Hello,

We fit out and maintain solar roofs for one customer, a dairy cooperative. Dust and bird droppings cut the yield of its barn roofs, and nobody may step on the modules. We need a wet brush-cleaning robot that an operator at the ridge lowers down the roof on its supply line and hauls back up. We'd take 40 a year.

The roofs slope between 25 and 45 degrees. The framed modules are 990 mm wide, and one pass should clean a whole column. Nothing hard may come within 50 mm of the glass while the machine works. Operators make mistakes: if 0.3 m of slack runs out, the machine must be caught without damage. Each roof also has a 10 mm polyamide fall line, which must find its own place on the machine.

At the machine there is water at 4 bar, 12 l/min at most, with surges to 6 bar. It comes through a hose of 13 mm bore and 18 mm outside that ends in a G1/2 union nut. An 8 mm cable brings 48 V DC, 384 W continuous and 15 A in short peaks, with speed commands over RS-485. The electrics must meet IP65. The machine runs six hours a day in summer, and its parts may get 35 K hotter than on the day they were built.

Two people carry it up, so 25 kg is the limit. With the line uncoupled it must fit a van bay of 1,200 x 650 x 550 mm.

We aim at 4,500 euros a machine, without the line and the ridge cabinet. It will be built by a small sheet-metal and machine shop with two fitters. Any special tooling has to pay for itself within the first year's 40.

Regards

## Design

**What stands on the glass**

The brief fixes a swath of at least 990 mm, a depth under 650 mm and a slope up to 45°. One disc brush wide enough for the module would be 990 mm deep and wouldn't fit the van. A roller is shallow enough, but it stands on a single line, so it needs wheels, and wheels print tracks on glass that has just been washed. With 200 N on the glass and a friction of 0.3 it would also push the machine 60 N up or down the slope. I choose two ring brushes side by side, and let the machine stand on them alone.

They turn against each other, so their drag torques cancel instead of twisting the machine on its line. The axes are 532 mm apart and the rings 510 mm across, which leaves 22 mm between the rings. Upright tufts would leave an unbrushed lane of about 20 mm, so the two outer rows lean out by 6° and 12°. The tips then reach 542 mm across: 1,074 mm over both brushes. In the middle they overlap by 10 mm, so that they still meet when worn; with the axes 12 mm further apart they would leave a lane of 2 mm. The tips bend each other back there, and the model draws them so all round.

Each ring is 12 mm HDPE, milled, with 392 nylon tufts that stand 68 mm out of it. HDPE grows far more than aluminium: 35 K x 157 millionths x 209 mm = 1.15 mm at its screws. It therefore floats on eight sleeve nuts in radial slots, under a laser-cut 4 mm aluminium cross.

**What turns them**

The pieces add up to about 20.6 kg against a mass estimate of 18 kg; I take the higher figure for loads. That puts 100 N on each brush on level glass. At a friction of 0.3 and a mean radius of 0.22 m, a disc needs 6.6 N m, or 83 W at 120 rpm.

Water could do it in principle, but 4 bar x 12 l/min is 80 W for both discs before losses, and they need 166 W. So it's electric: one 48 V, 150 W DC motor per disc, 0.48 N m at 3,000 rpm. A ratio of 25 brings that to 120 rpm, and 0.48 x 25 x 0.92 = 11.0 N m. The current limit gives 16.1 N m. The rating covers a friction of 0.5, the limit 0.73.

In one stage, 15 teeth of module 1 would need a wheel 375 mm across, in a body 240 mm deep. Two stages of 5:1 fold back on themselves: module 1 with 15 and 75 teeth, then module 1.25 with 12 and 60, both at 45 mm centres. The motor then stands upright over its own disc.

The first mesh carries 0.7 / 0.0075 = 93 N between a stainless pinion and an acetal wheel. At the root of a tooth 10 mm wide that is about 22 MPa, and acetal yields at about 65; wear and fatigue in a warm case have still to be worked out. The wheel's hub has two keys, which hold the pressure to 19 MPa at the current limit. The second mesh carries 16.1 / 0.0375 = 429 N on small teeth, so layshaft and output wheel are case-hardened 16MnCr5, hobbed.

Two 6003 bearings, 41 mm apart, sit in a turned neck that hangs from the case's floor. If the whole 100 N lands on one edge of a brush, 0.25 m out, they share 25 N m as 610 N each. The output wheel's push at the current limit adds some 660 N to the upper one: about 1.3 kN, against a static rating of about 3.2 kN. The spindle is stainless 316, since its lower end works in the wash water. Case and cover are milled 6061. The right head is the left one turned half round, with the motor leads swapped, so one set of jigs makes both.

**A dry body**

Motor and gears set the body's height: the motor ends 8 mm under the hood's top. A moulded hood would need a tool of perhaps 30,000 euros, or 750 a machine in the first year, a sixth of the price aim. The hood is therefore 2 mm 5052, laser-cut and folded, with its top edges formed to R25 over a bar and the side plates TIG-welded in. It closes on a flat 2 mm deck. Spacers hold the 4 mm foam gasket at 2.5 mm, whatever the fitter's arm. A folded channel, 42 mm deep, ties the two heads together under the deck.

O-rings close the neck and the deck's hole, and a membrane vent lets the body breathe. At 6.6 N m the motors draw about 4.8 A together, 230 W, of which some 65 W stays inside as heat. Over 0.66 m² of hood and deck at 10 W/m²K that is about 10 K.

**Water**

Six flat-fan tips of 1.4 l/min at 4 bar make 8.4 l/min, and 8.4 x √(6/4) = 10.3 l/min in a surge to 6 bar. The next size up, at 1.8, would then pass about 13, more than the supply gives. They hang on a ring of 22 x 1.2 mm stainless tube, joined by press fittings, so nobody has to weld thin pipe. Four clamped posts hold it over the hood. The hose meets a ball valve with G1/2 thread.

**Hanging on the line**

On 45° the downhill share of the weight is 143 N. After friction about 100 N is left to accelerate the machine through 0.3 m of slack. A wire rope alone is hard: taking 300 N/mm for one metre of it, 100 + √(100² + 2 x 100 x 300 x 300) = 4.3 kN. A rubber snubber of 25 N/mm brings the same sum to 1.33 kN, with 53 mm of stretch, however short the rope. I size for 1.5 kN.

Two stays run from a yoke to eyes at the front corners, 196 mm over the glass. I put the centre of mass only a little above that, so the pull hardly tips the brushes. The stays stand 50° off the line. With the line 7° askew one carries 1.3 kN, on 18.8 mm² beside its hole: 69 MPa in 316 rod, and about half the rating of its 250 kg shackle.

The hose and cable mustn't feel the jerk. Beside the snubber their sleeve hangs in a bight over 60 mm longer than its span, against 53 mm of stretch. A printed PA12 horn grips both in ribbed ways and leads them up, clear of the brushes. A finger on it stops the bridle at 55°, before they are crushed against the hood.

The fall line gets its own M8 eye on top, bolted through a 3 mm channel that is welded to both walls. At 37 N/mm for a metre of polyamide, the same slide gives 1.6 kN; the eye is rated at 2.9 kN. A wire strop also ties the spray ring to it.

**Wiring, building, servicing**

One board in the middle of the deck drives both motors and reads a Hall sensor in each head. Its data plug has four poles and the sensor plugs three, so they can't be swapped. The hood's leads have a loop that lets it lift off.

The laser-cut edges of hood, deck, cross bar and spoke crosses can cut fitters and carriers, so all are deburred after cutting. The heads are built on the bench and bolted to the deck with six M6 each. Board, hood with spray ring, discs and bridle follow. The line parts from the machine at union nut, plug and shackles. Once a season the hood comes off, and a nipple in each gear case takes fresh grease.

**Check against the brief**

- 990 mm in one pass: met, 532 + 542 = 1,074 mm of width, and the tips overlap by 542 - 532 = 10 mm in the middle. Whether worn bristles leave a streak there is to be tested.
- 25 to 45°: at 25° and a friction of 0.3 about 30 N still draws it down. To be tested on dirty glass.
- 50 mm to hard parts: met at the brushes, 66 mm under the sleeve nuts' heads with new bristles, which must be changed before they lose 16 mm, but missed on a slack line. The sleeve's bight hangs lower, but it is soft rubber. Clamp and rope end are to be checked on a 25° roof, where the line pulls least. Nothing holds a slack bridle up, and it comes down on the glass, so the discs may run only on a taut line. A stop must keep its clamp and rope end 50 mm clear; the angle has to be worked out with the snubber's droop.
- Water: met, 8.4 l/min at 4 bar and 6 x 1.4 x √(6/4) = 10.3 l/min in a surge to 6 bar, under the limit of 12. The 6 bar pressure test is still to be done.
- Power: met in normal work, about 230 W, and at the current limit, about 12 A. At their full rating the motors alone take 2 x 4 A x 48 V = 384 W, which leaves nothing over for the board. Its firmware must therefore cap them at 7.8 A together in continuous running: 7.8 x 48 = 374 W. That firmware is no part of this design, so the cap is still open. So is its answer to the speed commands, which reach the board over RS-485 at the four-pole plug.
- IP65: to be tested. The deck's O-ring is squeezed 27%, but only 16% where the deck sags most.
- Six hours a day: motors at 60% of rating; temperature to be tested. The life of their carbon brushes has to be asked of the maker.
- 35 K: met at the brush rings, whose slots allow 2 mm each way. The acetal wheel's growth takes about 0.08 of the 0.16 mm of backlash in its mesh, and leaves the rest for tolerances.
- 25 kg: met on paper at 18 to 21 kg; to be weighed. Two people lift it by the pipe ring; whether tubes, posts and hood bear that must be calculated.
- Van bay: met, 1,074 x 542 x 479 mm in 1,200 x 650 x 550.
- Slack and fall line: not met yet, and to be tested. 1.5 kN on 20.6 kg is 7.4 g, so the 2 kg spray ring pulls on the hood's top with about 150 N. The hood's top and a front tube may start to yield below the design loads. The top must be stiffened under posts and eye, and the front tubes held beside the tee; both have to be worked out, and add mass. The first machine gets a proof load of 1.5 kN at the rope and 2.9 kN at the eye before any is delivered.
- Price: not costed. Before release it must be, along with the jigs and the R25 bar, which the first 40 machines have to pay for. The folded hood, the identical heads and the bought fittings serve it.

Three things are still missing from the model below: the bridle's stop, the stiffer top and the hold on the front tubes. All of them must be in before its release, and the current cap and the answer to the speed commands must be in the board's firmware.

design.py (build123d, millimetres) builds the pieces and their assembly, and ends with product, the parts list, where each made piece names the folder of its shop programs. Part 1 of 3:

FILE: design.py
"""Twin-disc wet cleaner for solar modules.

It stands on two counter-rotating ring brushes and hangs on a sleeved line that brings water and 48 V, with a wire rope that carries it through a rubber snubber.
Each brush has its own upright motor and a greased two-stage spur gear under the sealed hood; a pipe ring on top sprays all round.
"""

import math

from build123d import *


# ---------------------------------------------------------------- brush discs
DISC_X = 266  # each disc's axis from the centre plane; the tufts' tips reach 271, so that they overlap by 10 in the middle
DISC_TURN = 10
BRISTLE_L = 68
RING_OD, RING_ID, RING_T = 510, 320, 12
TUFT_D, TUFT_DEPTH = 6, 8  # tuft holes
TUFT_ROWS = [(247, 96, 12), (228, 96, 6), (209, 72, 0), (190, 72, 0), (171, 64, 0)]  # radius, tufts, outward lean of holes and tufts
INSERT_R, INSERT_ANGLE = TUFT_ROWS[2][0], 5  # two sleeve nuts under each spoke take the places of two tufts
INSERT_D, INSERT_HEAD_D, INSERT_HEAD_T, INSERT_THREAD = 9, 17, 2, 9
INSERT_PLAY, INSERT_TRAVEL = 0.3, 4  # the ring floats on them in radial slots: 35 K of sun moves it 1.2 outward on the cross
SPOKES, SPOKE_W, SPOKE_REACH, SPOKE_T = 4, 54, 224, 4
HUB_D, HUB_T, HUB_BOSS_D, HUB_H = 76, 12, 34, 22
HUB_SPIGOT_D, HUB_SPIGOT_H, HUB_SPIGOT_PLAY, HUB_PCD, HUB_BORE = 30, 3.5, 0.3, 56, 16
HUB_CAP_D, HUB_CAP_T = 25, 4
RING_TOP = BRISTLE_L + RING_T
HUB_Z = RING_TOP + SPOKE_T

# ---------------------------------------------------------------- body
BODY_W, BODY_D, BODY_H, BODY_R = 636, 240, 205, 25
BODY_Z = 160  # underside of the deck
BODY_TOP = BODY_Z + BODY_H
HOOD_T, SHEET_T, BEND_R = 2, 2, 2
GASKET_T, GASKET_GAP = 0.5, 0.4  # flat rubber gaskets, as cut and as squeezed
FOAM_T, FOAM_GAP, FOAM_END = 4, 2.5, 10  # the hood's gasket as cut and as squeezed, and its width under the side plates
LIP_W, LIP_SPACER = 24, (6.4, 10, FOAM_GAP)  # the hood's lower edges turn in, and bear on spacers that lie in the gasket
SPACER_HOLE = 9.6  # the gasket grips each spacer
HOOD_Z = BODY_Z + SHEET_T + FOAM_GAP
HOOD_H = BODY_TOP - HOOD_Z
DECK_L, DECK_R = BODY_W + 4, 3
STUD_D, STUD_L, STUD_Y = 5, 16, 107
HOOD_STUDS = [(x, y) for y in (-STUD_Y, STUD_Y) for x in (-300, -165, 0, 165, 300)]  # a socket reaches each nut through or between the brush rings
VENT_D, VENT_HOLE, VENT_Z = 12, 12.3, 300  # membrane vent in the rear wall
BAR_L, BAR_W, BAR_DEPTH, BAR_BELLY, BAR_END_DEPTH = 624, 132, 42, 400, 15
BAR_WINDOWS, BAR_WINDOW_PITCH, BAR_WINDOW_D = 4, 100, 76
EYE_X, EYE_Z = 296, 196  # tow eyes
EYE_WIRE, EYE_LEGS, EYE_SHANK = 8, 28, 20  # U-bolts M8: wire, between the legs, and the legs under the base plate
EYE_PLATE, TOW_RISE, TETHER_RISE = (48, 24, 3), 9, 20  # their base plate, and the centre of the bow over its underside
BACKING_L, BACKING_W, BACKING_T, BACKING_EDGE = 50, 70, 4, 16  # the plate behind each tow eye, with its holes near one edge
TETHER_AT = (63, 68)  # its bow stands in line with the pull
RIB_W, RIB_H, RIB_T, RIB_R = 34, 26, 3, 3  # the channel under the tether eye, from wall to wall
RIB_WEB_L, RIB_NOTCH = BODY_D - 2 * BODY_R - 2, RIB_T + RIB_R + 1  # its web ends where the hood's shoulders begin, and its legs run on under them
SOCKET_AT = (118, 22)
SOCKET_CUT, SOCKET_SCREWS = (35, 50), (32, 70)  # cut-out and screws of a size 6B bulkhead housing
BONDED_SEAL = {4: (4.5, 7, 1), 5: (5.7, 10, 1)}  # one closes each screw hole in the hood's top: bore, outside, thickness
CLEAR = {3: 3.2, 4: 4.5, 5: 5.5, 6: 6.6, 8: 9}  # clearance holes

# ---------------------------------------------------------------- drive heads
CENTRES = 45  # spindle and rotor to the layshaft
FIRST_MODULE, MOTOR_TEETH, FIRST_TEETH, FIRST_SHIFT = 1, 15, 75, 0.3
SECOND_MODULE, LAY_TEETH, OUTPUT_TEETH, SECOND_SHIFT = 1.25, 12, 60, 0.4
BACKLASH = 0.08  # taken off the teeth of each gear
RATIO = FIRST_TEETH / MOTOR_TEETH * OUTPUT_TEETH / LAY_TEETH
MAIN_BEARING = (17, 22.8, 35, 10)  # 6003-2RS: bore, over the inner ring, outside, width
LAY_BEARING = (8, 12.5, 22, 7)  # 608-2RS C3
BALL_SHARE = 0.55  # of the bearings' section
SEAT_OVER, SLIP = 0.01, 0.02  # a journal is this much over its bearing's bore; a keyed seat or a pilot this much under its hole
LAY_SEAT_OVER = 0.009  # the layshaft's journals are m5, which takes about 10 of C3's 15 microns; both seats are H7, and the cover slides over its bearing by hand
STACK_PLAY, LAY_FLOAT = 0.15, 0.3  # under each circlip, and behind the layshaft's upper bearing
SEAL_D, SEAL_W = 20, 7  # DIN 3760, 20 x 35 x 7
BEARING_SPAN = 41
NECK_D, NECK_FLANGE_D, NECK_FLANGE_T, NECK_PCD, NECK_HOLE = 45, 66, 6, 54, 47
NECK_RING, NECK_RING_GROOVE, NECK_RING_Z = (41, 2), (42, 2.7), 3  # O-ring on the neck's pilot, squeezed 25%: bore and cord; the groove's root and width; over the case's underside
NECK_LEAD = 0.8  # the bore's 30 degree lead-in for that ring
DECK_RING, DECK_RING_GROOVE = (60, 3), (4, 1.8)  # O-ring round the deck's hole, squeezed 27%, and 16% where the deck sags most: bore and cord; the groove's width and depth
CASE_R, CASE_WALL, CASE_FLOOR, CASE_H, CASE_BLEND = 43, 3, 10, 50, 12
NOSE_X, NOSE_H = -37, 5  # beyond this line the case stands clear of the hood's gasket
RAIL_Y, RAIL_EDGE = 47, 7  # the screws' line beside the gears, and the metal round them
FOOT_X, FOOT_Y, FOOT_H = -29, 36, 20  # the foot takes two more screws, outboard of the neck
COVER_T = 12
DOWEL_D, DOWEL_L, DOWEL_IN, DOWEL_HOLE = 4, 20, 8, 3.98  # the dowels guide the cover before teeth and bearing meet
NIPPLE_X, NIPPLE_Z = 33, 24  # in the wall, level with the second stage
OUTPUT_W, OUTPUT_HOLES, OUTPUT_HOLE_D, OUTPUT_HOLE_PCD = 14, 6, 14, 43
LAY_SEAT_D, LAY_TEETH_W = 12, 16
FIRST_W, FIRST_HUB_D, FIRST_H = 10, 26, 15
PINION_W, PINION_HUB_D, PINION_H, PINION_PIN_Z, PIN_D, PINION_LEAD = 12, 13, 21.5, 17, 2.5, 1
MOTOR_D, MOTOR_L, MOTOR_PILOT_D, MOTOR_PCD, MOTOR_SHAFT_D, MOTOR_SHAFT_L = 68, 130, 25, 40, 8, 25
MOTOR_RPM, MOTOR_NM, MOTOR_PEAK_NM, EFFICIENCY = 3000, 0.48, 0.7, 0.92
MOTOR_SCREW_GRIP = 6
MAGNET_D, MAGNET_T, MAGNET_R, MAGNET_HOLE = 6, 3, 26, 5.9
SENSOR_D, SENSOR_L, SENSOR_GAP = 8, 40, 1.5
HUB_KEY, OUTPUT_KEY, FIRST_KEY = (5, 16), (5, 12), (4, 14)  # DIN 6885 A: width and height, length
FIRST_KEY_TURNS = (0, 180)  # two keys keep the acetal hub at 19 MPa at the current limit
KEY_IN_SHAFT, KEY_IN_HUB = {4: 2.5, 5: 3}, {4: 1.8, 5: 2.3}
SPINDLE_CLIP, LAY_CLIP, NECK_CLIP = (16.2, 1.1), (11.5, 1.1), (37, 1.6)  # DIN 471 and DIN 472: groove and its width

# heights over the glass
SPINDLE_Z = HUB_Z - HUB_SPIGOT_H + 0.5
NECK_Z = HUB_Z + HUB_H + 2
LOWER_BEARING_Z = NECK_Z + 14
UPPER_BEARING_Z = LOWER_BEARING_Z + BEARING_SPAN
CASE_Z = BODY_Z + SHEET_T + GASKET_GAP
FLOOR_Z = CASE_Z + CASE_FLOOR
OUTPUT_Z = FLOOR_Z + NECK_FLANGE_T + 1
LAY_Z = FLOOR_Z - LAY_BEARING[3]
FIRST_Z = OUTPUT_Z - 1 + LAY_TEETH_W
COVER_Z = CASE_Z + CASE_H + GASKET_GAP
MOTOR_Z = COVER_Z + COVER_T
PINION_Z = MOTOR_Z - MOTOR_SHAFT_L - 0.5
HUB_KEY_Z, OUTPUT_KEY_Z, FIRST_KEY_Z = HUB_Z + 10, OUTPUT_Z + OUTPUT_W / 2, FIRST_Z + FIRST_H / 2
CASE_SCREWS = [(x, y) for x in (0, CENTRES) for y in (-RAIL_Y, RAIL_Y)]
DOWELS = [(CENTRES / 2, y) for y in (-RAIL_Y, RAIL_Y)]
FOOT_SCREWS = [(FOOT_X, -FOOT_Y), (FOOT_X, FOOT_Y), *CASE_SCREWS]
HEAD_SCREWS = [(side * (DISC_X - x), y) for side in (-1, 1) for x, y in FOOT_SCREWS]

# ---------------------------------------------------------------- controller
BOARD_L, BOARD_W, BOARD_T, BOARD_R, STANDOFF_H, STANDOFF_D = 140, 90, 1.6, 3, 12, 4.2
BOARD_SCREWS = [(x, y) for x in (-65, 0, 65) for y in (-40, 40)]
BOARD_TOP = BODY_Z + STANDOFF_H + BOARD_T
SUPPLY_PLUG_AT, DATA_PLUG_AT = (18, 37), (18, -38)
MOTOR_PLUG_AT, SENSOR_PLUG_AT = [(-60, 15), (60, 15)], [(-50, -38), (50, -38)]
XT60_PINS, XT30_PINS = (7.2, 4.5), (5, 1.8)  # pitch and hole

# ---------------------------------------------------------------- spray ring
PIPE_D, PIPE_WALL = 22, 1.2  # EN 10312
PIPE_X, PIPE_Y, PIPE_Z = 297, 112, 426  # centre lines
ELBOW_L, ELBOW_R, TEE_L, TEE_BRANCH, PUSH_IN = 52, 28, 38, 36, 21
NOZZLE_X, NOZZLE_LEAN, NOZZLE_HOLE = 187, 27, 7
INLET_DIP, TAIL_DIP = 20, 15
G_HALF, G_HALF_PITCH, G_THREE_EIGHTHS, G_THREE_EIGHTHS_PITCH = 20.955, 1.814, 16.662, 1.337  # ISO 228
TUBE_END = ELBOW_L - PUSH_IN  # a tube stops this far short of the corner
FRONT_TUBE_X = TEE_L - PUSH_IN
FRONT_TUBE_L, SIDE_TUBE_L, REAR_TUBE_L = PIPE_X - TUBE_END - FRONT_TUBE_X, 2 * (PIPE_Y - TUBE_END), 2 * (PIPE_X - TUBE_END)
POST_X, POST_Y, POST_T, POST_FOOT, POST_SCREW_PITCH = 217, 72, 10, 32, 20
POST_EYE = (POST_Y - PIPE_Y, PIPE_Z - BODY_TOP)  # the pipe from the middle of the foot
POST_EYE_R, POST_EAR, POST_EAR_T, POST_SLIT, POST_PINCH = 16, 24, 7, 2, 18  # saddle and cap, and their two screws
VALVE_L, VALVE_MALE, VALVE_BORE, VALVE_BALL, VALVE_STEM, VALVE_H = 48, 10.5, 10, 14, 5, 30  # threads, ball and stem
FLAT_SEAL, UNION_SEAL = (21, 26, 2), (11, 18.5, 2)  # between tee and valve, and in the union nut
UNION_AF, UNION_THREAD, UNION_COLLAR, UNION_LIP = 24, 8, 2.5, 2  # the nut draws the tail's collar on to the seal
TAIL_D, TAIL_R, TAIL_OUT, BARB_FROM, BARB_L, HOSE_BORE, HOSE_D = 14, 10, 18, 11, 18, 13, 18  # the elbow tail, from its collar's face
CAP_DOWN, TIP_DOWN = 31, 42  # cap's mouth and the tip's seat, from the pipe's axis

# ---------------------------------------------------------------- bridle and line
SHACKLE_WIRE, SHACKLE_JAW, SHACKLE_L = 6, 12, 48  # long D shackle: wire and pin, inside width, inside length
SHACKLE_OVER = SHACKLE_JAW + 2 * SHACKLE_WIRE + 0.3  # from the pin's collar to its tip
STAY_WIRE, STAY_FLAT, STAY_EDGE, STAY_HOLE = 7, 22, 10, 6.4  # each end is pressed flat and pierced: a closed eye
STAY_T, STAY_W, STAY_RUN = 0.4 * STAY_WIRE, 1.96 * STAY_WIRE, 1.2 * STAY_WIRE  # the flat's section, and its run-out into the round
CLAMP_Y, CLAMP_W, CLAMP_H, CLAMP_SCREW_X, CLAMP_REACH = -368, 16, 21, 24, 31
YOKE_T, YOKE_R, YOKE_REACH = 4, 10, 30  # the plate that joins snubber and stays; the snubber's bolt stands so far before the clamp's screws
ROPE_D, TERMINAL_EYE, TERMINAL_D, TERMINAL_L = 4, (8.4, 18, 6), 7.5, 62  # the rope inside the sleeve and its swaged fork: bore, across, gap; its shank
FORK_W, FORK_CHEEK, FORK_THROAT, FORK_BACK = 12, 3, 11, 5
ROPE_JACKET, ROPE_OVER = 0.5, 10  # its black jacket, and its place over the sleeve's centre
SNUBBER_D, SNUBBER_L, SNUBBER_END, SNUBBER_TAPER = 25, 180, 20, (14, 18)  # black rubber, lying along the line: across, between its holes, from a hole to the rubber, and its ends' cones
SNUBBER_ANCHOR, SNUBBER_RATE = (22, 3, 18), 25  # the head of each eye, bonded in: across, thick, deep; N/mm
SNUBBER_BEND = 35  # the rubber bends so far when the slack line lies on the glass
LINE_D, CABLE_D, LINE_TURN = 32, 8, 7  # the line leaves so many degrees to the left
BIGHT_L, BIGHT_SAG = 540, 125  # under the snubber the sleeved line hangs slack, over 60 longer than its span
HOSE_X, CABLE_X = 4.7, -9.7  # side by side in the horn
GRIP_W, GRIP_PLAY, GRIP_RIBS, GRIP_RIB_W = 24, 0.2, 3, 4  # a ribbed jaw lies in a window of the spigot, under the clamp
HOSE_BITE, CABLE_BITE = 1, 0.6  # the ribs stand so far into hose and cable
SLEEVE_WALL, SLEEVE_SQUEEZE, SLEEVE_TAPER = 2, 0.5, 12
SPIGOT_L, SPIGOT_NOSE, RIDGE_H, RIDGE_W = 34, 0.6, 1.7, 6  # the horn's end inside the sleeve, with a ridge on each side that can't pass the clamp
HORN_D, HORN_WALL, HORN_MOUTH, HORN_R, HORN_BEND, HORN_STRAIGHT, HORN_FLARE, HORN_ROLL = 32, 2, 43, 56, 62, 39, 48, 37
FINGER_D, FINGER_L, FINGER_AT = 9, 62, (55, 317)  # the stop finger on the horn's back, behind the cable, and where it lands on the hood's front (x, z)


def sleeve_over(radius):
    """The outside of the sleeve where it is stretched over that radius: its wall thins."""
    return round(math.sqrt(radius**2 + SLEEVE_WALL * (LINE_D - SLEEVE_WALL)), 1)


CLAMP_BORE = 2 * (sleeve_over(HORN_D / 2) - SLEEVE_SQUEEZE)
BRIDLE_Y, BRIDLE_Z = -BODY_D / 2 - GASKET_GAP - TOW_RISE, EYE_Z  # the hinge line, through both eyes
BRIDLE_DOWN, BRIDLE_UP = -35, 55  # down to the glass; up until the finger meets the hood, where hose and cable still have room to bend
YOKE_Z = BRIDLE_Z - STAY_T / 2 - YOKE_T
LINE_Z = YOKE_Z - CLAMP_H
EYE_BAR = Vector(EYE_X, BRIDLE_Y - EYE_LEGS / 2, BRIDLE_Z)  # where the right shackle pulls
PULL = Vector(CLAMP_SCREW_X, CLAMP_Y, BRIDLE_Z) - EYE_BAR
LINK_PLAY = 0.1
SHACKLE_FROM = (SHACKLE_JAW - EYE_WIRE) / 2 - LINK_PLAY  # the centre of its crown, from the eye's bar
SHACKLE_PIN = SHACKLE_L - SHACKLE_JAW / 2 + SHACKLE_WIRE / 2  # its pin, from that centre
STAY_FROM = SHACKLE_FROM + SHACKLE_PIN
STAY_L = round(PULL.length - STAY_FROM, 1)  # between its holes
HORN_PLACE = Pos(0, CLAMP_Y, LINE_Z) * Rot(0, HORN_ROLL, 0)
GRIP_L, SLEEVE_END = SPIGOT_L - 2 * RIDGE_W, CLAMP_Y - SPIGOT_L / 2 - SLEEVE_TAPER

# A slide into 0.3 m of slack, on a roof of 45 degrees at a friction of 0.3. However short the rope is, the snubber holds it to 1.33 kN, and stretches 53.
SLIDE_N, SLACK = 100, 300
SNATCH_N = SLIDE_N + math.sqrt(SLIDE_N**2 + 2 * SLIDE_N * SLACK * SNUBBER_RATE)

UP = (Align.CENTER, Align.CENTER, Align.MIN)
DOWN = (Align.CENTER, Align.CENTER, Align.MAX)


# ================================================================ sketch helpers
def polar(radius, angle):
    return radius * math.cos(math.radians(angle)), radius * math.sin(math.radians(angle))


def bolt_circle(diameter, count, start=0):
    return [polar(diameter / 2, start + 360 / count * k) for k in range(count)]


def chamfered(corners):
    """The points of an outline whose corners are (r, z), or (r, z, chamfer)."""
    points = []
    for k, (r, z, *edge) in enumerate(corners):
        if not edge:
            points.append((r, z))
            continue
        for other in (corners[k - 1], corners[(k + 1) % len(corners)]):
            share = edge[0] / math.dist((r, z), other[:2])
            points.append((r + (other[0] - r) * share, z + (other[1] - z) * share))
    return points


def half_section(corners, plane=Plane.XZ):
    """The half section of a round piece, ready to revolve."""
    with BuildSketch(plane) as section:
        with BuildLine():
            Polyline(*chamfered(corners), close=True)
        make_face()
    return section.sketch


def tip_radius(module, teeth, shift):
    return module * (teeth / 2 + 1 + shift)


def gear_outline(module, teeth, shift):
    """Involute teeth of 20 degrees, with one tooth on +x."""
    pitch, pressure = module * teeth / 2, math.radians(20)
    base, tip = pitch * math.cos(pressure), tip_radius(module, teeth, shift)
    root = tip - 2.25 * module
    start = max(base, root)
    involute = lambda a: math.tan(a) - a
    thick = module * (math.pi / 2 + 2 * shift * math.tan(pressure)) - BACKLASH
    half = lambda r: math.degrees(thick / (2 * pitch) + involute(pressure) - involute(math.acos(min(base / r, 1))))
    flank = [start, start + 0.4 * (tip - start), tip]
    with BuildSketch() as outline:
        with BuildLine():
            for k in range(teeth):
                at, after = 360 / teeth * k, 360 / teeth * (k + 1)
                for side in (-1, 1):
                    ThreePointArc(*[polar(r, at + side * half(r)) for r in flank])
                    if start > root:
                        Line(polar(root, at + side * half(start)), polar(start, at + side * half(start)))
                Line(polar(tip, at - half(tip)), polar(tip, at + half(tip)))
                Line(polar(root, at + half(start)), polar(root, after - half(start)))
        make_face()
    return outline.sketch


def hub_keyway(bore, key):
    """The broached keyway of a hub, on +x."""
    with BuildSketch() as keyway:
        Rectangle(bore / 2 + KEY_IN_HUB[key[0]], key[0], align=(Align.MIN, Align.CENTER))
    return keyway.sketch


def shaft_keyway(diameter, key, z):
    """The floor of a closed keyway, on +x."""
    with BuildSketch(Plane.YZ.offset(diameter / 2 - KEY_IN_SHAFT[key[0]])) as floor:
        with Locations((0, z)):
            SlotOverall(key[1], key[0], rotation=90)
    return floor.sketch


def channel(width, height, thickness, inner_radius):
    """A bent channel across x, with its web on top at z = height and its legs down to z = 0."""
    with BuildSketch(Plane.YZ) as section:
        with Locations((0, height)):
            RectangleRounded(width, 4 * height, inner_radius + thickness, align=(Align.CENTER, Align.MAX))
        with Locations((0, height - thickness)):
            RectangleRounded(width - 2 * thickness, 4 * height, inner_radius, align=(Align.CENTER, Align.MAX), mode=Mode.SUBTRACT)
        Rectangle(width, height, align=(Align.CENTER, Align.MIN), mode=Mode.INTERSECT)
    return section.sketch


def case_outline(screws=CASE_SCREWS):
    """Gear case and cover from above: a wall round both wheels, and a rail for the screws on each side."""
    with BuildSketch() as outline:
        Polygon(*sorted(screws, key=lambda at: math.atan2(at[1], at[0])), align=None)
        offset(amount=RAIL_EDGE + CASE_BLEND)
        with Locations((CENTRES / 2, 0)):
            SlotCenterToCenter(CENTRES, 2 * (CASE_R + CASE_BLEND))
        offset(amount=-CASE_BLEND)
    return outline.sketch


def case_foot():
    """What of the gear case stands on the deck."""
    with BuildSketch() as foot:
        add(case_outline(FOOT_SCREWS))
        with Locations((NOSE_X, 0)):
            Rectangle(CASE_R, 2 * RAIL_Y, align=(Align.MAX, Align.CENTER), mode=Mode.SUBTRACT)
    return foot.sketch


def hood_section(inset):
    """Across the hood, so far inside its outer face; the lips' underside is at y = 0."""
    with BuildSketch() as section:
        with Locations((0, inset)):
            Rectangle(BODY_D - 2 * inset, HOOD_H - 2 * inset, align=(Align.CENTER, Align.MIN))
        fillet(section.vertices().group_by(Axis.Y)[-1], BODY_R - inset)
        fillet(section.vertices().group_by(Axis.Y)[0], BEND_R + HOOD_T - inset)
    return section.sketch


def rib_leg():
    """A leg of the tether rib below its bend, with its lower edge on y = 0; its ends lie against the hood's walls."""
    with BuildSketch() as leg:
        with Locations((0, RIB_H + HOOD_T - HOOD_H)):
            add(hood_section(HOOD_T))
        Rectangle(BODY_D, RIB_H - RIB_NOTCH, align=(Align.CENTER, Align.MIN), mode=Mode.INTERSECT)
    return leg.sketch


def saddle_outline(ear):
    """Half a collar round a pipe at the origin, above the slit, with two ears so high."""
    with BuildSketch() as outline:
        Circle(POST_EYE_R)
        RectangleRounded(2 * POST_EAR, 2 * ear, 2)
        with Locations((0, POST_SLIT / 2)):
            Rectangle(2 * POST_EAR, POST_EYE_R, align=(Align.CENTER, Align.MIN), mode=Mode.INTERSECT)
    return outline.sketch


def post_outline():
    y, z = POST_EYE
    with BuildSketch() as outline:
        with BuildLine():
            Polyline((-POST_FOOT / 2, 0), (POST_FOOT / 2, 0), (POST_FOOT / 2, 16), (y + POST_EAR, z - 14), (y + POST_EAR, z - POST_SLIT), (y, z - POST_SLIT),
                     (y, z - 10), (-POST_FOOT / 2, 16), close=True)
        make_face()
        with Locations(Location(POST_EYE, 180)):
            add(saddle_outline(POST_EAR_T + 2))
        fillet([v for v in outline.vertices() if 0 < v.Y < z - 12], 6)
        with Locations(POST_EYE):
            Circle(PIPE_D / 2, mode=Mode.SUBTRACT)
    return outline.sketch


def clamp_outline():
    with BuildSketch() as outline:
        Rectangle(2 * CLAMP_REACH, CLAMP_H, align=(Align.CENTER, Align.MIN))
        fillet(outline.vertices().group_by(Axis.Y)[-1], 1.5)
        Circle(CLAMP_BORE / 2, mode=Mode.SUBTRACT)
    return outline.sketch


# ================================================================ body
POST_SCREWS = [(x, side * POST_Y + y) for x in (-POST_X, POST_X) for side in (-1, 1) for y in (-POST_SCREW_PITCH / 2, POST_SCREW_PITCH / 2)]
SOCKET_HOLES = [(SOCKET_AT[0] + x * SOCKET_SCREWS[0] / 2, SOCKET_AT[1] + y * SOCKET_SCREWS[1] / 2) for x in (-1, 1) for y in (-1, 1)]
EYE_HOLES = [-EYE_LEGS / 2, EYE_LEGS / 2]
TOW_HOLES = [(x, EYE_Z - HOOD_Z + z) for x in (-EYE_X, EYE_X) for z in EYE_HOLES]
TETHER_HOLES = [(TETHER_AT[0], TETHER_AT[1] + y) for y in EYE_HOLES]


def make_hood():
    """A bell over the drives and the controller; its studs find the deck's holes, and it rests on the gasket."""
    with BuildPart() as hood:
        with BuildSketch(Plane.YZ):
            add(hood_section(0))
            add(hood_section(HOOD_T), mode=Mode.SUBTRACT)
            Rectangle(BODY_D - 2 * LIP_W, 4 * HOOD_T, mode=Mode.SUBTRACT)
        extrude(amount=BODY_W / 2, both=True)
        with BuildSketch():  # lips: the studs
            with Locations(*HOOD_STUDS):
                Circle(STUD_D / 2)
        extrude(amount=HOOD_T, mode=Mode.SUBTRACT)
        with BuildSketch(Plane.XZ):  # front: the tow eyes
            with Locations(*TOW_HOLES):
                Circle(CLEAR[8] / 2)
        extrude(amount=BODY_D, mode=Mode.SUBTRACT)
        with BuildSketch(Plane.XZ):  # rear: the vent
            with Locations((0, VENT_Z - HOOD_Z)):
                Circle(VENT_HOLE / 2)
        extrude(amount=-BODY_D, mode=Mode.SUBTRACT)
        with BuildSketch(Plane.XY.offset(HOOD_H)):  # top: posts, socket and tether eye
            with Locations(*POST_SCREWS):
                Circle(CLEAR[5] / 2)
            with Locations(*SOCKET_HOLES):
                Circle(CLEAR[4] / 2)
            with Locations(SOCKET_AT):
                RectangleRounded(*SOCKET_CUT, 3)
            with Locations(*TETHER_HOLES):
                Circle(CLEAR[8] / 2)
        extrude(amount=-HOOD_T, mode=Mode.SUBTRACT)
    return hood.part


def make_side_plate():
    """Its lower edge comes down between the hood's lips, flush with them, and closes the sealing line."""
    with BuildPart() as plate:
        with BuildSketch():
            add(hood_section(HOOD_T))
            Rectangle(BODY_D - 2 * LIP_W, 2 * HOOD_T, align=(Align.CENTER, Align.MIN))
        extrude(amount=SHEET_T)
    return plate.part


def make_deck():
    """The floor of the body: a flat lid under the hood, stiffened by the cross bar."""
    with BuildPart() as deck:
        with BuildSketch():
            RectangleRounded(DECK_L, BODY_D, DECK_R)
            with Locations((-DISC_X, 0), (DISC_X, 0)):
                Circle(NECK_HOLE / 2, mode=Mode.SUBTRACT)
            with Locations(*HEAD_SCREWS, *HOOD_STUDS):
                Circle(CLEAR[6] / 2, mode=Mode.SUBTRACT)
            with Locations(*BOARD_SCREWS):
                Circle(STANDOFF_D / 2, mode=Mode.SUBTRACT)
        extrude(amount=SHEET_T)
    return deck.part


def make_hood_gasket():
    """One closed frame of EPDM sponge, stuck to the deck."""
    with BuildPart() as gasket:
        with BuildSketch():
            RectangleRounded(DECK_L, BODY_D, DECK_R)
            RectangleRounded(DECK_L - 2 * FOAM_END, BODY_D - 2 * LIP_W, DECK_R, mode=Mode.SUBTRACT)
            with Locations(*HOOD_STUDS):
                Circle(SPACER_HOLE / 2, mode=Mode.SUBTRACT)
        extrude(amount=FOAM_T)
    return gasket.part


def make_backing_plate():
    """Spreads a tow eye's load into the hood's wall."""
    with BuildPart() as plate:
        with BuildSketch():
            with Locations((0, BACKING_EDGE)):
                RectangleRounded(BACKING_L, BACKING_W, 5, align=(Align.CENTER, Align.MAX))
            with GridLocations(EYE_LEGS, 0, 2, 1):
                Circle(CLEAR[8] / 2, mode=Mode.SUBTRACT)
        extrude(amount=BACKING_T)
    return plate.part


def make_tether_rib():
    """A channel along x under the hood's top, welded to both walls."""
    with BuildPart() as rib:
        extrude(channel(RIB_W, RIB_H, RIB_T, RIB_R), RIB_WEB_L / 2, both=True)
        with BuildSketch(Plane.XZ.offset(-RIB_W / 2), Plane.XZ.offset(RIB_W / 2 - RIB_T)):
            add(rib_leg())
        extrude(amount=RIB_T, dir=(0, -1, 0))
        with Locations(*[(y, 0, RIB_H) for _, y in TETHER_HOLES]):
            Hole(CLEAR[8] / 2)
    return rib.part


def make_eye_gasket():
    with BuildPart() as gasket:
        with BuildSketch():
            SlotOverall(*EYE_PLATE[:2])
            with GridLocations(EYE_LEGS, 0, 2, 1):
                Circle(CLEAR[8] / 2, mode=Mode.SUBTRACT)
        extrude(amount=GASKET_T)
    return gasket.part


def make_cross_bar():
    """A fish-bellied channel that ties the two heads together under the deck."""
    with BuildPart() as bar:
        extrude(channel(BAR_W, BAR_DEPTH, SHEET_T, BEND_R), BAR_L / 2, both=True)
        with BuildSketch(Plane.XZ):
            for side in (-1, 1):
                with BuildLine():
                    Polyline((side * BAR_BELLY / 2, 0), (side * BAR_L / 2, 0), (side * BAR_L / 2, BAR_DEPTH - BAR_END_DEPTH), close=True)
                make_face()
        extrude(amount=BAR_W, dir=(0, 1, 0), both=True, mode=Mode.SUBTRACT)
        with BuildSketch(Plane.XY.offset(BAR_DEPTH)):
            with Locations((-DISC_X, 0), (DISC_X, 0)):
                Circle(NECK_HOLE / 2)
            with Locations(*HEAD_SCREWS):
                Circle(CLEAR[6] / 2)
            with GridLocations(BAR_WINDOW_PITCH, 0, BAR_WINDOWS, 1):
                Circle(BAR_WINDOW_D / 2)
        extrude(amount=-SHEET_T, mode=Mode.SUBTRACT)
    return bar.part


# ================================================================ drive head
CASE_TAP_DEPTH, CASE_DRILL_DEPTH = 14, 17.5  # M6 from below
COVER_TAP_DEPTH, COVER_DRILL_DEPTH = 10, 13  # M5 from above
BEARING_RELIEF_D, BEARING_RELIEF = 16, 1  # keeps a seat's floor off the inner ring
SPINDLE_TAP_DEPTH, SPINDLE_DRILL_DEPTH = 18, 21
NECK_TAP_DEPTH, NECK_DRILL_DEPTH = 7.1, 8.2  # M4 from above, blind: no hole leaves the grease room
NIPPLE_TAP_DEPTH, CSK_M4 = 8, 9

NECK_H = FLOOR_Z + NECK_FLANGE_T - NECK_Z
NECK_GROOVE_Z = LOWER_BEARING_Z - STACK_PLAY - NECK_Z
NECK_SHOULDER_Z = UPPER_BEARING_Z + MAIN_BEARING[3] - NECK_Z
NECK_MOUTH_D = 29
NECK_RING_FROM = CASE_Z + NECK_RING_Z - NECK_Z
NECK_OUTSIDE = [(NECK_D / 2 - 0.5, 0, 1), (NECK_D / 2 - 0.5, CASE_Z - NECK_Z - 1), ((NECK_D - SLIP) / 2, CASE_Z - NECK_Z), ((NECK_D - SLIP) / 2, FLOOR_Z - NECK_Z),
                (NECK_FLANGE_D / 2, FLOOR_Z - NECK_Z), (NECK_FLANGE_D / 2, NECK_H)]
NECK_INSIDE = [(NECK_MOUTH_D / 2, NECK_H), (NECK_MOUTH_D / 2, NECK_SHOULDER_Z), (MAIN_BEARING[2] / 2, NECK_SHOULDER_Z), (MAIN_BEARING[2] / 2, NECK_GROOVE_Z),
               (NECK_CLIP[0] / 2, NECK_GROOVE_Z), (NECK_CLIP[0] / 2, NECK_GROOVE_Z - NECK_CLIP[1]), (MAIN_BEARING[2] / 2, NECK_GROOVE_Z - NECK_CLIP[1]), (MAIN_BEARING[2] / 2, 0, 0.5)]

SPINDLE_L = OUTPUT_Z + OUTPUT_W + 3.5 - SPINDLE_Z
SPINDLE_LAND = (HUB_Z + HUB_H - SPINDLE_Z, LOWER_BEARING_Z - SPINDLE_Z)  # the seal runs here
SPINDLE_JOURNAL_END = UPPER_BEARING_Z + MAIN_BEARING[3] - SPINDLE_Z
SPINDLE_GROOVE_Z = OUTPUT_Z + OUTPUT_W + STACK_PLAY - SPINDLE_Z
SPINDLE_JOURNAL_R, SPINDLE_SEAT_R, SPINDLE_HUB_R = (MAIN_BEARING[0] + SEAT_OVER) / 2, (MAIN_BEARING[0] - SLIP) / 2, (HUB_BORE - SLIP) / 2

LAY_L = COVER_Z + LAY_BEARING[3] - LAY_Z
LAY_TEETH_Z = FIRST_Z - LAY_TEETH_W - LAY_Z
LAY_GROOVE_Z = FIRST_Z + FIRST_H + STACK_PLAY - LAY_Z
LAY_JOURNAL_R, LAY_SEAT_R = (LAY_BEARING[0] + LAY_SEAT_OVER) / 2, (LAY_SEAT_D - SLIP) / 2

INNER_SPACER = (MAIN_BEARING[0] + 0.2, 22, BEARING_SPAN - MAIN_BEARING[3])  # bore, outside, length
OUTER_SPACER = (30, MAIN_BEARING[2] - 0.2, BEARING_SPAN - MAIN_BEARING[3])
WHEEL_SPACER = (MAIN_BEARING[0] + 0.2, 22, OUTPUT_Z - UPPER_BEARING_Z - MAIN_BEARING[3])


def bearing_seat(diameter, deep):
    """The room of a layshaft bearing under z = 0, with its lead-in and its relief."""
    r, relief = diameter / 2, BEARING_RELIEF_D / 2
    with BuildPart() as seat:
        revolve(half_section([(0, 0), (r + 0.5, 0), (r, -0.5), (r, -deep), (relief, -deep), (relief, -deep - BEARING_RELIEF), (0, -deep - BEARING_RELIEF)]), Axis.Z)
    return seat.part


def make_gear_case():
    """Both stages run in 50 g of synthetic lithium grease, NLGI 1, that acetal bears; the nipple tops it up at the steel teeth once a season."""
    with BuildPart() as case:
        extrude(case_outline(), CASE_H)
        extrude(case_outline(FOOT_SCREWS), FOOT_H)
        with Locations((NOSE_X, 0)):
            Box(CASE_R, 2 * RAIL_Y, NOSE_H, align=(Align.MAX, Align.CENTER, Align.MIN), mode=Mode.SUBTRACT)
        with BuildSketch(Plane.XY.offset(CASE_FLOOR)):
            with Locations((CENTRES / 2, 0)):
                SlotCenterToCenter(CENTRES, 2 * (CASE_R - CASE_WALL))
        extrude(amount=CASE_H, mode=Mode.SUBTRACT)
        with BuildSketch():  # groove of the deck's O-ring
            Circle(DECK_RING[0] / 2 + DECK_RING_GROOVE[0])
            Circle(DECK_RING[0] / 2, mode=Mode.SUBTRACT)
        extrude(amount=DECK_RING_GROOVE[1], mode=Mode.SUBTRACT)
        with Locations((0, 0, CASE_FLOOR)):
            CounterSinkHole(NECK_D / 2, NECK_D / 2 + NECK_LEAD, counter_sink_angle=60)
            with Locations(*bolt_circle(NECK_PCD, 4, 45)):
                Hole(2, NECK_TAP_DEPTH)
                Hole(1.65, NECK_DRILL_DEPTH)
            with Locations((CENTRES, 0)):  # seat of a 608
                add(bearing_seat(LAY_BEARING[2], LAY_BEARING[3]), mode=Mode.SUBTRACT)
        with Locations(*FOOT_SCREWS):
            Cylinder(3, CASE_TAP_DEPTH, align=UP, mode=Mode.SUBTRACT)
            Cylinder(2.5, CASE_DRILL_DEPTH, align=UP, mode=Mode.SUBTRACT)
        with Locations((0, 0, CASE_H)):
            with Locations(*CASE_SCREWS):
                Hole(2.5, COVER_TAP_DEPTH)
                Hole(2.1, COVER_DRILL_DEPTH)
            with Locations(*DOWELS):
                Hole(DOWEL_HOLE / 2, DOWEL_IN + 1)
                Hole(DOWEL_D / 2 - 0.1, DOWEL_IN + 2)
        with Locations(Plane.XZ.offset(RAIL_Y + RAIL_EDGE) * Pos(NIPPLE_X, NIPPLE_Z)):  # M6 for the grease nipple
            CounterBoreHole(2.5, 3, NIPPLE_TAP_DEPTH, RAIL_Y)
    return case.part


def make_head_gasket():
    """Between case and deck, outside the O-ring that closes the neck's hole; it closes the holes of the six screws."""
    with BuildPart() as gasket:
        with BuildSketch():
            add(case_foot())
            Circle(DECK_RING[0] / 2 + DECK_RING_GROOVE[0], mode=Mode.SUBTRACT)
            with Locations(*FOOT_SCREWS):
                Circle(CLEAR[6] / 2, mode=Mode.SUBTRACT)
        extrude(amount=GASKET_T)
    return gasket.part


def make_cover_gasket():
    with BuildPart() as gasket:
        with BuildSketch():
            add(case_outline())
            with Locations((CENTRES / 2, 0)):
                SlotCenterToCenter(CENTRES, 2 * (CASE_R - CASE_WALL), mode=Mode.SUBTRACT)
            with Locations(*CASE_SCREWS, *DOWELS):
                Circle(CLEAR[5] / 2, mode=Mode.SUBTRACT)
        extrude(amount=GASKET_T)
    return gasket.part


def make_gear_cover():
    with BuildPart() as cover:
        extrude(case_outline(), COVER_T)
        with Locations(Plane.XY.rotated((180, 0, 0))):  # all from the gear side
            Hole(MOTOR_PILOT_D / 2)
            with Locations(*bolt_circle(MOTOR_PCD, 4, 45)):
                CounterBoreHole(CLEAR[5] / 2, 5, COVER_T - MOTOR_SCREW_GRIP)
            with Locations((CENTRES, 0)):  # seat of a 608
                add(bearing_seat(LAY_BEARING[2], LAY_BEARING[3] + LAY_FLOAT), mode=Mode.SUBTRACT)
            with Locations((CENTRES + MAGNET_R, 0)):  # M8 x 1 for the sensor
                Hole(SENSOR_D / 2)
            with Locations(*CASE_SCREWS):
                Hole(CLEAR[5] / 2)
            with Locations(*DOWELS):
                Hole((DOWEL_D + SLIP) / 2)
    return cover.part


def make_bearing_neck():
    with BuildPart() as neck:
        revolve(half_section(NECK_OUTSIDE + NECK_INSIDE), Axis.Z)
        with BuildSketch(Plane.XY.offset(NECK_RING_FROM)):  # groove of the pilot's O-ring
            Circle(NECK_D / 2)
            Circle(NECK_RING_GROOVE[0] / 2, mode=Mode.SUBTRACT)
        extrude(amount=NECK_RING_GROOVE[1], mode=Mode.SUBTRACT)
        with Locations(*[(x, y, NECK_H) for x, y in bolt_circle(NECK_PCD, 4, 45)]):
            CounterSinkHole(CLEAR[4] / 2, CSK_M4 / 2, NECK_FLANGE_T, 90)
    return neck.part


def make_spindle():
    groove, slot = SPINDLE_CLIP
    with BuildPart() as spindle:
        revolve(half_section([
            (0, SPINDLE_DRILL_DEPTH), (2.5, SPINDLE_DRILL_DEPTH), (2.5, SPINDLE_TAP_DEPTH), (3, SPINDLE_TAP_DEPTH), (3, 0),
            (SPINDLE_HUB_R, 0, 0.5), (SPINDLE_HUB_R, SPINDLE_LAND[0]), (SEAL_D / 2 - 0.6, SPINDLE_LAND[0]), (SEAL_D / 2, SPINDLE_LAND[0] + 1.6), (SEAL_D / 2, SPINDLE_LAND[1]),
            (SPINDLE_JOURNAL_R, SPINDLE_LAND[1]), (SPINDLE_JOURNAL_R, SPINDLE_JOURNAL_END), (SPINDLE_SEAT_R, SPINDLE_JOURNAL_END + 1),
            (SPINDLE_SEAT_R, SPINDLE_GROOVE_Z), (groove / 2, SPINDLE_GROOVE_Z), (groove / 2, SPINDLE_GROOVE_Z + slot), (SPINDLE_SEAT_R, SPINDLE_GROOVE_Z + slot),
            (SPINDLE_SEAT_R, SPINDLE_L, 0.5), (0, SPINDLE_L)]), Axis.Z)
        extrude(shaft_keyway(HUB_BORE, HUB_KEY, HUB_KEY_Z - SPINDLE_Z), HUB_KEY[0], mode=Mode.SUBTRACT)
        extrude(shaft_keyway(MAIN_BEARING[0], OUTPUT_KEY, OUTPUT_KEY_Z - SPINDLE_Z), OUTPUT_KEY[0], mode=Mode.SUBTRACT)
    return spindle.part


def sleeve(bore, outside, length, edge=0.3):
    with BuildPart() as ring:
        revolve(half_section([(bore / 2, 0, edge), (outside / 2, 0, edge), (outside / 2, length, edge), (bore / 2, length, edge)]), Axis.Z)
    return ring.part


def make_inner_spacer():
    return sleeve(*INNER_SPACER)


def make_outer_spacer():
    return sleeve(*OUTER_SPACER)


def make_wheel_spacer():
    return sleeve(*WHEEL_SPACER)


def make_output_wheel():
    bore = MAIN_BEARING[0]
    with BuildPart() as wheel:
        extrude(gear_outline(SECOND_MODULE, OUTPUT_TEETH, -SECOND_SHIFT), OUTPUT_W)
        with Locations(Plane.XY.rotated((180, 0, 0))):
            CounterSinkHole(bore / 2, bore / 2 + 0.5, counter_sink_angle=90)
        extrude(hub_keyway(bore, OUTPUT_KEY), OUTPUT_W, mode=Mode.SUBTRACT)
        with Locations(*bolt_circle(OUTPUT_HOLE_PCD, OUTPUT_HOLES, 30)):
            Hole(OUTPUT_HOLE_D / 2)
    return wheel.part


def make_layshaft():
    groove, slot = LAY_CLIP
    journal = LAY_BEARING[3]
    with BuildPart() as shaft:
        revolve(half_section([
            (0, 0), (LAY_JOURNAL_R, 0, 0.5), (LAY_JOURNAL_R, journal), (LAY_SEAT_R, journal), (LAY_SEAT_R, LAY_GROOVE_Z), (groove / 2, LAY_GROOVE_Z), (groove / 2, LAY_GROOVE_Z + slot),
            (LAY_SEAT_R, LAY_GROOVE_Z + slot), (LAY_SEAT_R, LAY_L - journal, 0.3), (LAY_JOURNAL_R, LAY_L - journal), (LAY_JOURNAL_R, LAY_L, 0.5), (0, LAY_L)]), Axis.Z)
        extrude(Pos(0, 0, LAY_TEETH_Z) * gear_outline(SECOND_MODULE, LAY_TEETH, SECOND_SHIFT), LAY_TEETH_W)
        for turn in FIRST_KEY_TURNS:
            extrude(Rot(0, 0, turn) * shaft_keyway(LAY_SEAT_D, FIRST_KEY, FIRST_KEY_Z - LAY_Z), FIRST_KEY[0], mode=Mode.SUBTRACT)
    return shaft.part


def make_first_wheel():
    with BuildPart() as wheel:
        extrude(Pos(0, 0, FIRST_H - FIRST_W) * gear_outline(FIRST_MODULE, FIRST_TEETH, -FIRST_SHIFT), FIRST_W)
        Cylinder(FIRST_HUB_D / 2, FIRST_H, align=UP)
        with Locations(Plane.XY.rotated((180, 0, 0))):
            CounterSinkHole(LAY_SEAT_D / 2, LAY_SEAT_D / 2 + 0.5, counter_sink_angle=90)
        for turn in FIRST_KEY_TURNS:
            extrude(Rot(0, 0, turn) * hub_keyway(LAY_SEAT_D, FIRST_KEY), FIRST_H, mode=Mode.SUBTRACT)
        with Locations((0, -MAGNET_R, FIRST_H), (0, MAGNET_R, FIRST_H)):
            Hole(MAGNET_HOLE / 2, MAGNET_T)
    return wheel.part


def make_motor_pinion():
    with BuildPart() as pinion:
        extrude(gear_outline(FIRST_MODULE, MOTOR_TEETH, FIRST_SHIFT), PINION_W)
        lead = tip_radius(FIRST_MODULE, MOTOR_TEETH, FIRST_SHIFT) - PINION_LEAD  # the teeth's ends are chamfered, and slide into mesh
        Cone(lead, lead + PINION_W, PINION_W, align=UP, mode=Mode.INTERSECT)
        Cylinder(PINION_HUB_D / 2, PINION_H, align=UP)
        with Locations((0, 0, PINION_H)):
            CounterSinkHole(MOTOR_SHAFT_D / 2, MOTOR_SHAFT_D / 2 + 0.4, counter_sink_angle=90)
        with Locations(Plane.YZ * Pos(0, PINION_PIN_Z)):
            Hole(PIN_D / 2)
    return pinion.part


# ================================================================ brush disc
HUB_OUTSIDE = [((HUB_SPIGOT_D - HUB_SPIGOT_PLAY) / 2, -HUB_SPIGOT_H, 0.5), ((HUB_SPIGOT_D - HUB_SPIGOT_PLAY) / 2, 0), (HUB_D / 2, 0), (HUB_D / 2, HUB_T, 1), (HUB_BOSS_D / 2, HUB_T), (HUB_BOSS_D / 2, HUB_H, 1)]
INSERT_ANGLES = [360 / SPOKES * k + side * INSERT_ANGLE for k in range(SPOKES) for side in (-1, 1)]
INSERTS = [polar(INSERT_R, angle) for angle in INSERT_ANGLES]


def tuft_angles(row):
    """Where a row's tufts stand; every other row is staggered."""
    radius, count, _ = TUFT_ROWS[row]
    angles = [360 / count * (k + row % 2 / 2) for k in range(count)]
    return [a for a in angles if all(math.dist(polar(radius, a), insert) > TUFT_D for insert in INSERTS)]


def tuft_plane(row, angle):
    """At the mouth of a tuft's hole, with z along the hole."""
    radius, _, lean = TUFT_ROWS[row]
    return Location(polar(radius, angle), angle) * Rot(0, -lean, 0)


def make_hub():
    with BuildPart() as hub:
        revolve(half_section(HUB_OUTSIDE + [(HUB_BORE / 2, HUB_H, 0.5), (HUB_BORE / 2, -HUB_SPIGOT_H)]), Axis.Z)
        extrude(hub_keyway(HUB_BORE, HUB_KEY), HUB_H, both=True, mode=Mode.SUBTRACT)
        with Locations(*bolt_circle(HUB_PCD, SPOKES)):
            Hole(3)
    return hub.part


def make_hub_cap():
    """Bridges the hub's bore, so that the end screw draws the hub against the spindle's shoulder."""
    with BuildPart() as cap:
        Cylinder(HUB_CAP_D / 2, HUB_CAP_T, align=UP)
        Hole(CLEAR[6] / 2)
    return cap.part


def spoke_outline():
    with BuildSketch() as outline:
        Rectangle(2 * SPOKE_REACH, SPOKE_W)
        Rectangle(SPOKE_W, 2 * SPOKE_REACH)
        fillet(outline.vertices().sort_by_distance((0, 0, 0))[:SPOKES], 12)
        fillet(outline.vertices().sort_by_distance((0, 0, 0))[-2 * SPOKES:], 4)
    return outline.sketch


def make_spoke_cross():
    with BuildPart() as cross:
        extrude(spoke_outline(), SPOKE_T)
        Hole(HUB_SPIGOT_D / 2)
        with Locations(*bolt_circle(HUB_PCD, SPOKES), *INSERTS):
            Hole(CLEAR[6] / 2)
    return cross.part

def make_brush_ring():
    with BuildPart() as ring:
        with BuildSketch():
            Circle(RING_OD / 2)
            Circle(RING_ID / 2, mode=Mode.SUBTRACT)
        extrude(amount=RING_T)
        for across, deep in ((INSERT_D, RING_T), (INSERT_HEAD_D, INSERT_PLAY)):  # the slots, and the float under each nut's head
            with BuildSketch():
                with Locations(*[Location(at, angle) for at, angle in zip(INSERTS, INSERT_ANGLES)]):
                    SlotCenterToCenter(INSERT_TRAVEL, across + INSERT_PLAY)
            extrude(amount=deep, mode=Mode.SUBTRACT)
        with Locations(*[tuft_plane(row, a) for row in range(len(TUFT_ROWS)) for a in tuft_angles(row)]):
            Cylinder(TUFT_D / 2, 2 * TUFT_DEPTH, mode=Mode.SUBTRACT)
    return ring.part


def make_bristles():
    """The filling of one ring: tufts of nylon that stand along their holes, and spread until their tips meet."""
    tufts = []
    for row, (radius, count, lean) in enumerate(TUFT_ROWS):
        splay = BRISTLE_L * math.tan(math.radians(lean))
        with BuildPart() as tuft:  # each tuft is one solid
            with BuildSketch(Plane.XY.offset(-1)):
                RegularPolygon(TUFT_D / 2 + 1.5, 6, major_radius=False)
            with BuildSketch(Plane.XY.offset(-BRISTLE_L)):
                with Locations((splay, 0)):
                    RegularPolygon(0.96 * math.pi * (radius + splay) / count, 6, major_radius=False)
            loft()
            with Locations((-radius, 0)):  # where the rings meet, the tips bend each other back to the centre plane; they are drawn so all round
                Cylinder(DISC_X - 0.1, 4 * BRISTLE_L, mode=Mode.INTERSECT)
            with Locations(Rot(0, -lean, 0) * Pos(0, 0, TUFT_DEPTH)):
                Cylinder(TUFT_D / 2 + 0.04, TUFT_DEPTH + 2, align=DOWN)  # driven in tight on its staple
        tufts += [Location(polar(radius, a), a) * tuft.solid() for a in tuft_angles(row)]
    return Compound(tufts)


# ================================================================ spray ring
def drilled_tube(length, holes):
    """A tube along +x, with a hole in its underside for each nozzle."""
    with BuildPart() as tube:
        with BuildSketch(Plane.YZ):
            Circle(PIPE_D / 2)
            Circle(PIPE_D / 2 - PIPE_WALL, mode=Mode.SUBTRACT)
        extrude(amount=length)
        with Locations(*[(x, 0) for x in holes]):
            Cylinder(NOZZLE_HOLE / 2, PIPE_D, align=DOWN, mode=Mode.SUBTRACT)
    return tube.part


FRONT_TUBE_HOLES, SIDE_TUBE_HOLES, REAR_TUBE_HOLES = [NOZZLE_X - FRONT_TUBE_X], [SIDE_TUBE_L / 2], [REAR_TUBE_L / 2 - NOZZLE_X, REAR_TUBE_L / 2 + NOZZLE_X]
POST_TAP_DEPTH, POST_DRILL_DEPTH, PINCH_TAP_DEPTH, PINCH_DRILL_DEPTH = 11, 14, 11, 14


def make_front_tube():
    return drilled_tube(FRONT_TUBE_L, FRONT_TUBE_HOLES)


def make_side_tube():
    return drilled_tube(SIDE_TUBE_L, SIDE_TUBE_HOLES)


def make_rear_tube():
    return drilled_tube(REAR_TUBE_L, REAR_TUBE_HOLES)


def make_pipe_post():
    """A leaning post with a saddle for the pipe; it lies flat, its foot on y = 0."""
    x, y = POST_EYE
    with BuildPart() as post:
        extrude(post_outline(), POST_T)
        with Locations(*[Plane((side * POST_SCREW_PITCH / 2, 0, POST_T / 2), z_dir=(0, -1, 0)) for side in (-1, 1)]):
            Hole(2.5, POST_TAP_DEPTH)
            Hole(2.1, POST_DRILL_DEPTH)
        with Locations(*[Plane((x + side * POST_PINCH, y - POST_SLIT / 2, POST_T / 2), z_dir=(0, 1, 0)) for side in (-1, 1)]):
            Hole(2, PINCH_TAP_DEPTH)
            Hole(1.65, PINCH_DRILL_DEPTH)
    return post.part


def cap_outline():
    with BuildSketch() as outline:
        add(saddle_outline(POST_EAR_T))
        Circle(PIPE_D / 2, mode=Mode.SUBTRACT)
    return outline.sketch


def make_post_cap():
    """Clamps the pipe into a post's saddle; it lies flat, the pipe along z."""
    with BuildPart() as cap:
        extrude(cap_outline(), POST_T)
        with Locations(*[Plane((side * POST_PINCH, 0, POST_T / 2), z_dir=(0, 1, 0)) for side in (-1, 1)]):
            Hole(CLEAR[4] / 2)
    return cap.part


# ================================================================ bridle
# The stays stand 50 degrees off the line, so a snatch of 1.5 kN puts up to 1.3 kN in each: 69 MPa beside its holes, and half the shackle's rating.
def make_bridle_stay():
    """A rod with an upright eye for the shackle at the origin, and a flat one for the yoke."""
    flat_end = STAY_FLAT - STAY_EDGE
    with BuildPart() as end:
        with BuildSketch(Plane.YZ.offset(-STAY_EDGE)):
            SlotOverall(STAY_W, STAY_T)
        extrude(amount=STAY_FLAT)
        with BuildSketch(Plane.YZ.offset(flat_end)):
            SlotOverall(STAY_W, STAY_T)
        with BuildSketch(Plane.YZ.offset(flat_end + STAY_RUN)):
            Circle(STAY_WIRE / 2)
        loft()
        Hole(STAY_HOLE / 2)
    with BuildPart() as stay:
        with BuildSketch(Plane.YZ.offset(flat_end + STAY_RUN)):
            Circle(STAY_WIRE / 2)
        extrude(amount=STAY_L - 2 * (flat_end + STAY_RUN))
        with Locations(Rot(90, 0, 0), Location((STAY_L, 0), 180)):
            add(end.part)
    return stay.part


def make_yoke():
    """Takes the snubber's pull to both stays, all in one plane; the clamp hangs under it, and holds sleeve, horn, hose and cable."""
    screws, bolt = [(-CLAMP_SCREW_X, 0), (CLAMP_SCREW_X, 0)], (0, -YOKE_REACH)
    with BuildPart() as yoke:
        with BuildSketch():
            Polygon(bolt, *screws[::-1], align=None)
            offset(amount=YOKE_R)
            with Locations(*screws):
                Circle(STAY_HOLE / 2, mode=Mode.SUBTRACT)
            with Locations(bolt):
                Circle(TERMINAL_EYE[0] / 2, mode=Mode.SUBTRACT)
        extrude(amount=YOKE_T)
    return yoke.part


def make_line_clamp():
    """One half of the clamp; it lies flat, the line along z. The halves close on each other, so that their screws hold the stays tight."""
    with BuildPart() as half:
        extrude(clamp_outline(), CLAMP_W / 2, both=True)
        with Locations(*[Plane((side * CLAMP_SCREW_X, 0, 0), z_dir=(0, 1, 0)) for side in (-1, 1)]):
            Hole(CLEAR[6] / 2)
    return half.part


def horn_plane(angle, further=0):
    """Square to the horn's centre line: so far round its bend, and so much further straight on."""
    way = Vector(0, *polar(1, angle))
    return Plane(Vector(0, SPIGOT_L / 2 + HORN_R * way.Z, HORN_R * (1 - way.Y)) + way * further, x_dir=(1, 0, 0), z_dir=way)


def spigot_outline():
    """From the tapered nose of the horn's spigot to its bend, over both ridges."""
    radius, end = HORN_D / 2, SPIGOT_L / 2
    ridge = [(radius, end - RIDGE_W), (radius + RIDGE_H, end - RIDGE_W + 2)]
    return [(radius - SPIGOT_NOSE, -end), *[(r, -y) for r, y in reversed(ridge)], *ridge, (radius, end)]


def ribbed_spigot():
    """The spigot with a way each for hose and cable; between the ridges, ribs stand into both."""
    end, pitch = SPIGOT_L / 2, GRIP_L / GRIP_RIBS
    with BuildPart() as spigot:
        revolve(half_section([(0, -end), *spigot_outline(), (0, end)], Plane.XY), Axis.Y)
        for x, d, bite in ((HOSE_X, HOSE_D, HOSE_BITE), (CABLE_X, CABLE_D, CABLE_BITE)):
            free = d / 2 + GRIP_PLAY
            rib = [(free, -GRIP_RIB_W / 2), (d / 2 - bite, -GRIP_RIB_W / 4), (d / 2 - bite, GRIP_RIB_W / 4), (free, GRIP_RIB_W / 2)]
            ribs = [(r, y + pitch * (k + 0.5) - GRIP_L / 2) for k in range(GRIP_RIBS) for r, y in rib]
            revolve(half_section([(0, -end), (free, -end), *ribs, (free, end), (0, end)], Plane.XY.shift_origin((x, 0, 0))), Axis((x, 0, 0), (0, 1, 0)), mode=Mode.SUBTRACT)
    return spigot.part


def finger_place():
    """The finger's tip in the horn's coordinates; with the bridle fully raised, z points square out of the hood's front."""
    lowered = Pos(0, BRIDLE_Y, BRIDLE_Z) * Rot(BRIDLE_UP, 0, 0) * Pos(0, -BRIDLE_Y, -BRIDLE_Z)
    return HORN_PLACE.inverse() * lowered * Pos(FINGER_AT[0], -BODY_D / 2, FINGER_AT[1]) * Rot(90, 0, 0)


def make_line_horn():
    """Ends the sleeve, grips hose and cable in its spigot, and leads them up, clear of the brushes. Its finger keeps the mouth off the hood."""
    outer, inner, mouth, length = HORN_D / 2, HORN_D / 2 - HORN_WALL, HORN_MOUTH / 2, HORN_STRAIGHT + HORN_FLARE
    out = horn_plane(HORN_BEND)
    section, axis = Plane(out.origin, x_dir=out.x_dir, z_dir=-out.y_dir), Axis(out.origin, out.z_dir)
    with BuildPart() as horn:
        add(ribbed_spigot())
        Box(GRIP_W, GRIP_L, HORN_D, align=UP, mode=Mode.SUBTRACT)  # the jaw's window
        with BuildSketch(horn_plane(0)):
            Circle(outer)
            Circle(inner, mode=Mode.SUBTRACT)
        revolve(axis=Axis((0, SPIGOT_L / 2, HORN_R), (1, 0, 0)), revolution_arc=HORN_BEND)
        revolve(half_section([(0, 0), (outer, 0), (outer, HORN_STRAIGHT), (mouth, length), (0, length)], section), axis)
        with Locations(finger_place()):
            add(finger())
        revolve(half_section([(0, 0), (inner, 0), (inner, HORN_STRAIGHT), (mouth - HORN_WALL, length), (0, length)], section), axis, mode=Mode.SUBTRACT)
    return horn.part


def finger():
    with BuildPart() as rod:
        with BuildSketch(Plane.XZ):
            with Locations((0, FINGER_L / 2)):
                SlotOverall(FINGER_L, FINGER_D, rotation=90)
            split(bisect_by=Plane.YZ)
        revolve(axis=Axis.Z)
    return rod.part


def make_cord_grip():
    """The loose jaw in the horn's window. The clamp presses it down through the sleeve with about 1 kN, and its ribs hold hose and cable."""
    with BuildPart() as jaw:
        add(ribbed_spigot())
        Box(GRIP_W - 2 * GRIP_PLAY, GRIP_L - 2 * GRIP_PLAY, HORN_D, align=UP, mode=Mode.INTERSECT)
    return jaw.part


def make_line_sleeve():
    """The end of the sleeve that bundles hose, cable and rope, stretched over the horn's spigot."""
    start = -SPIGOT_L / 2 - SLEEVE_TAPER
    with BuildPart() as end:
        revolve(half_section([(LINE_D / 2, start), *[(sleeve_over(r), y) for r, y in spigot_outline()], *spigot_outline()[::-1], (LINE_D / 2 - SLEEVE_WALL, start)], Plane.XY), Axis.Y)
    return end.part


def make_controller_board():
    with BuildPart() as board:
        with BuildSketch():
            RectangleRounded(BOARD_L, BOARD_W, BOARD_R)
            with Locations(*BOARD_SCREWS):
                Circle(CLEAR[3] / 2, mode=Mode.SUBTRACT)
            with Locations(SUPPLY_PLUG_AT), GridLocations(XT60_PINS[0], 0, 2, 1):
                Circle(XT60_PINS[1] / 2, mode=Mode.SUBTRACT)
            with Locations(*MOTOR_PLUG_AT), GridLocations(0, XT30_PINS[0], 1, 2):
                Circle(XT30_PINS[1] / 2, mode=Mode.SUBTRACT)
        extrude(amount=BOARD_T)
    return board.part
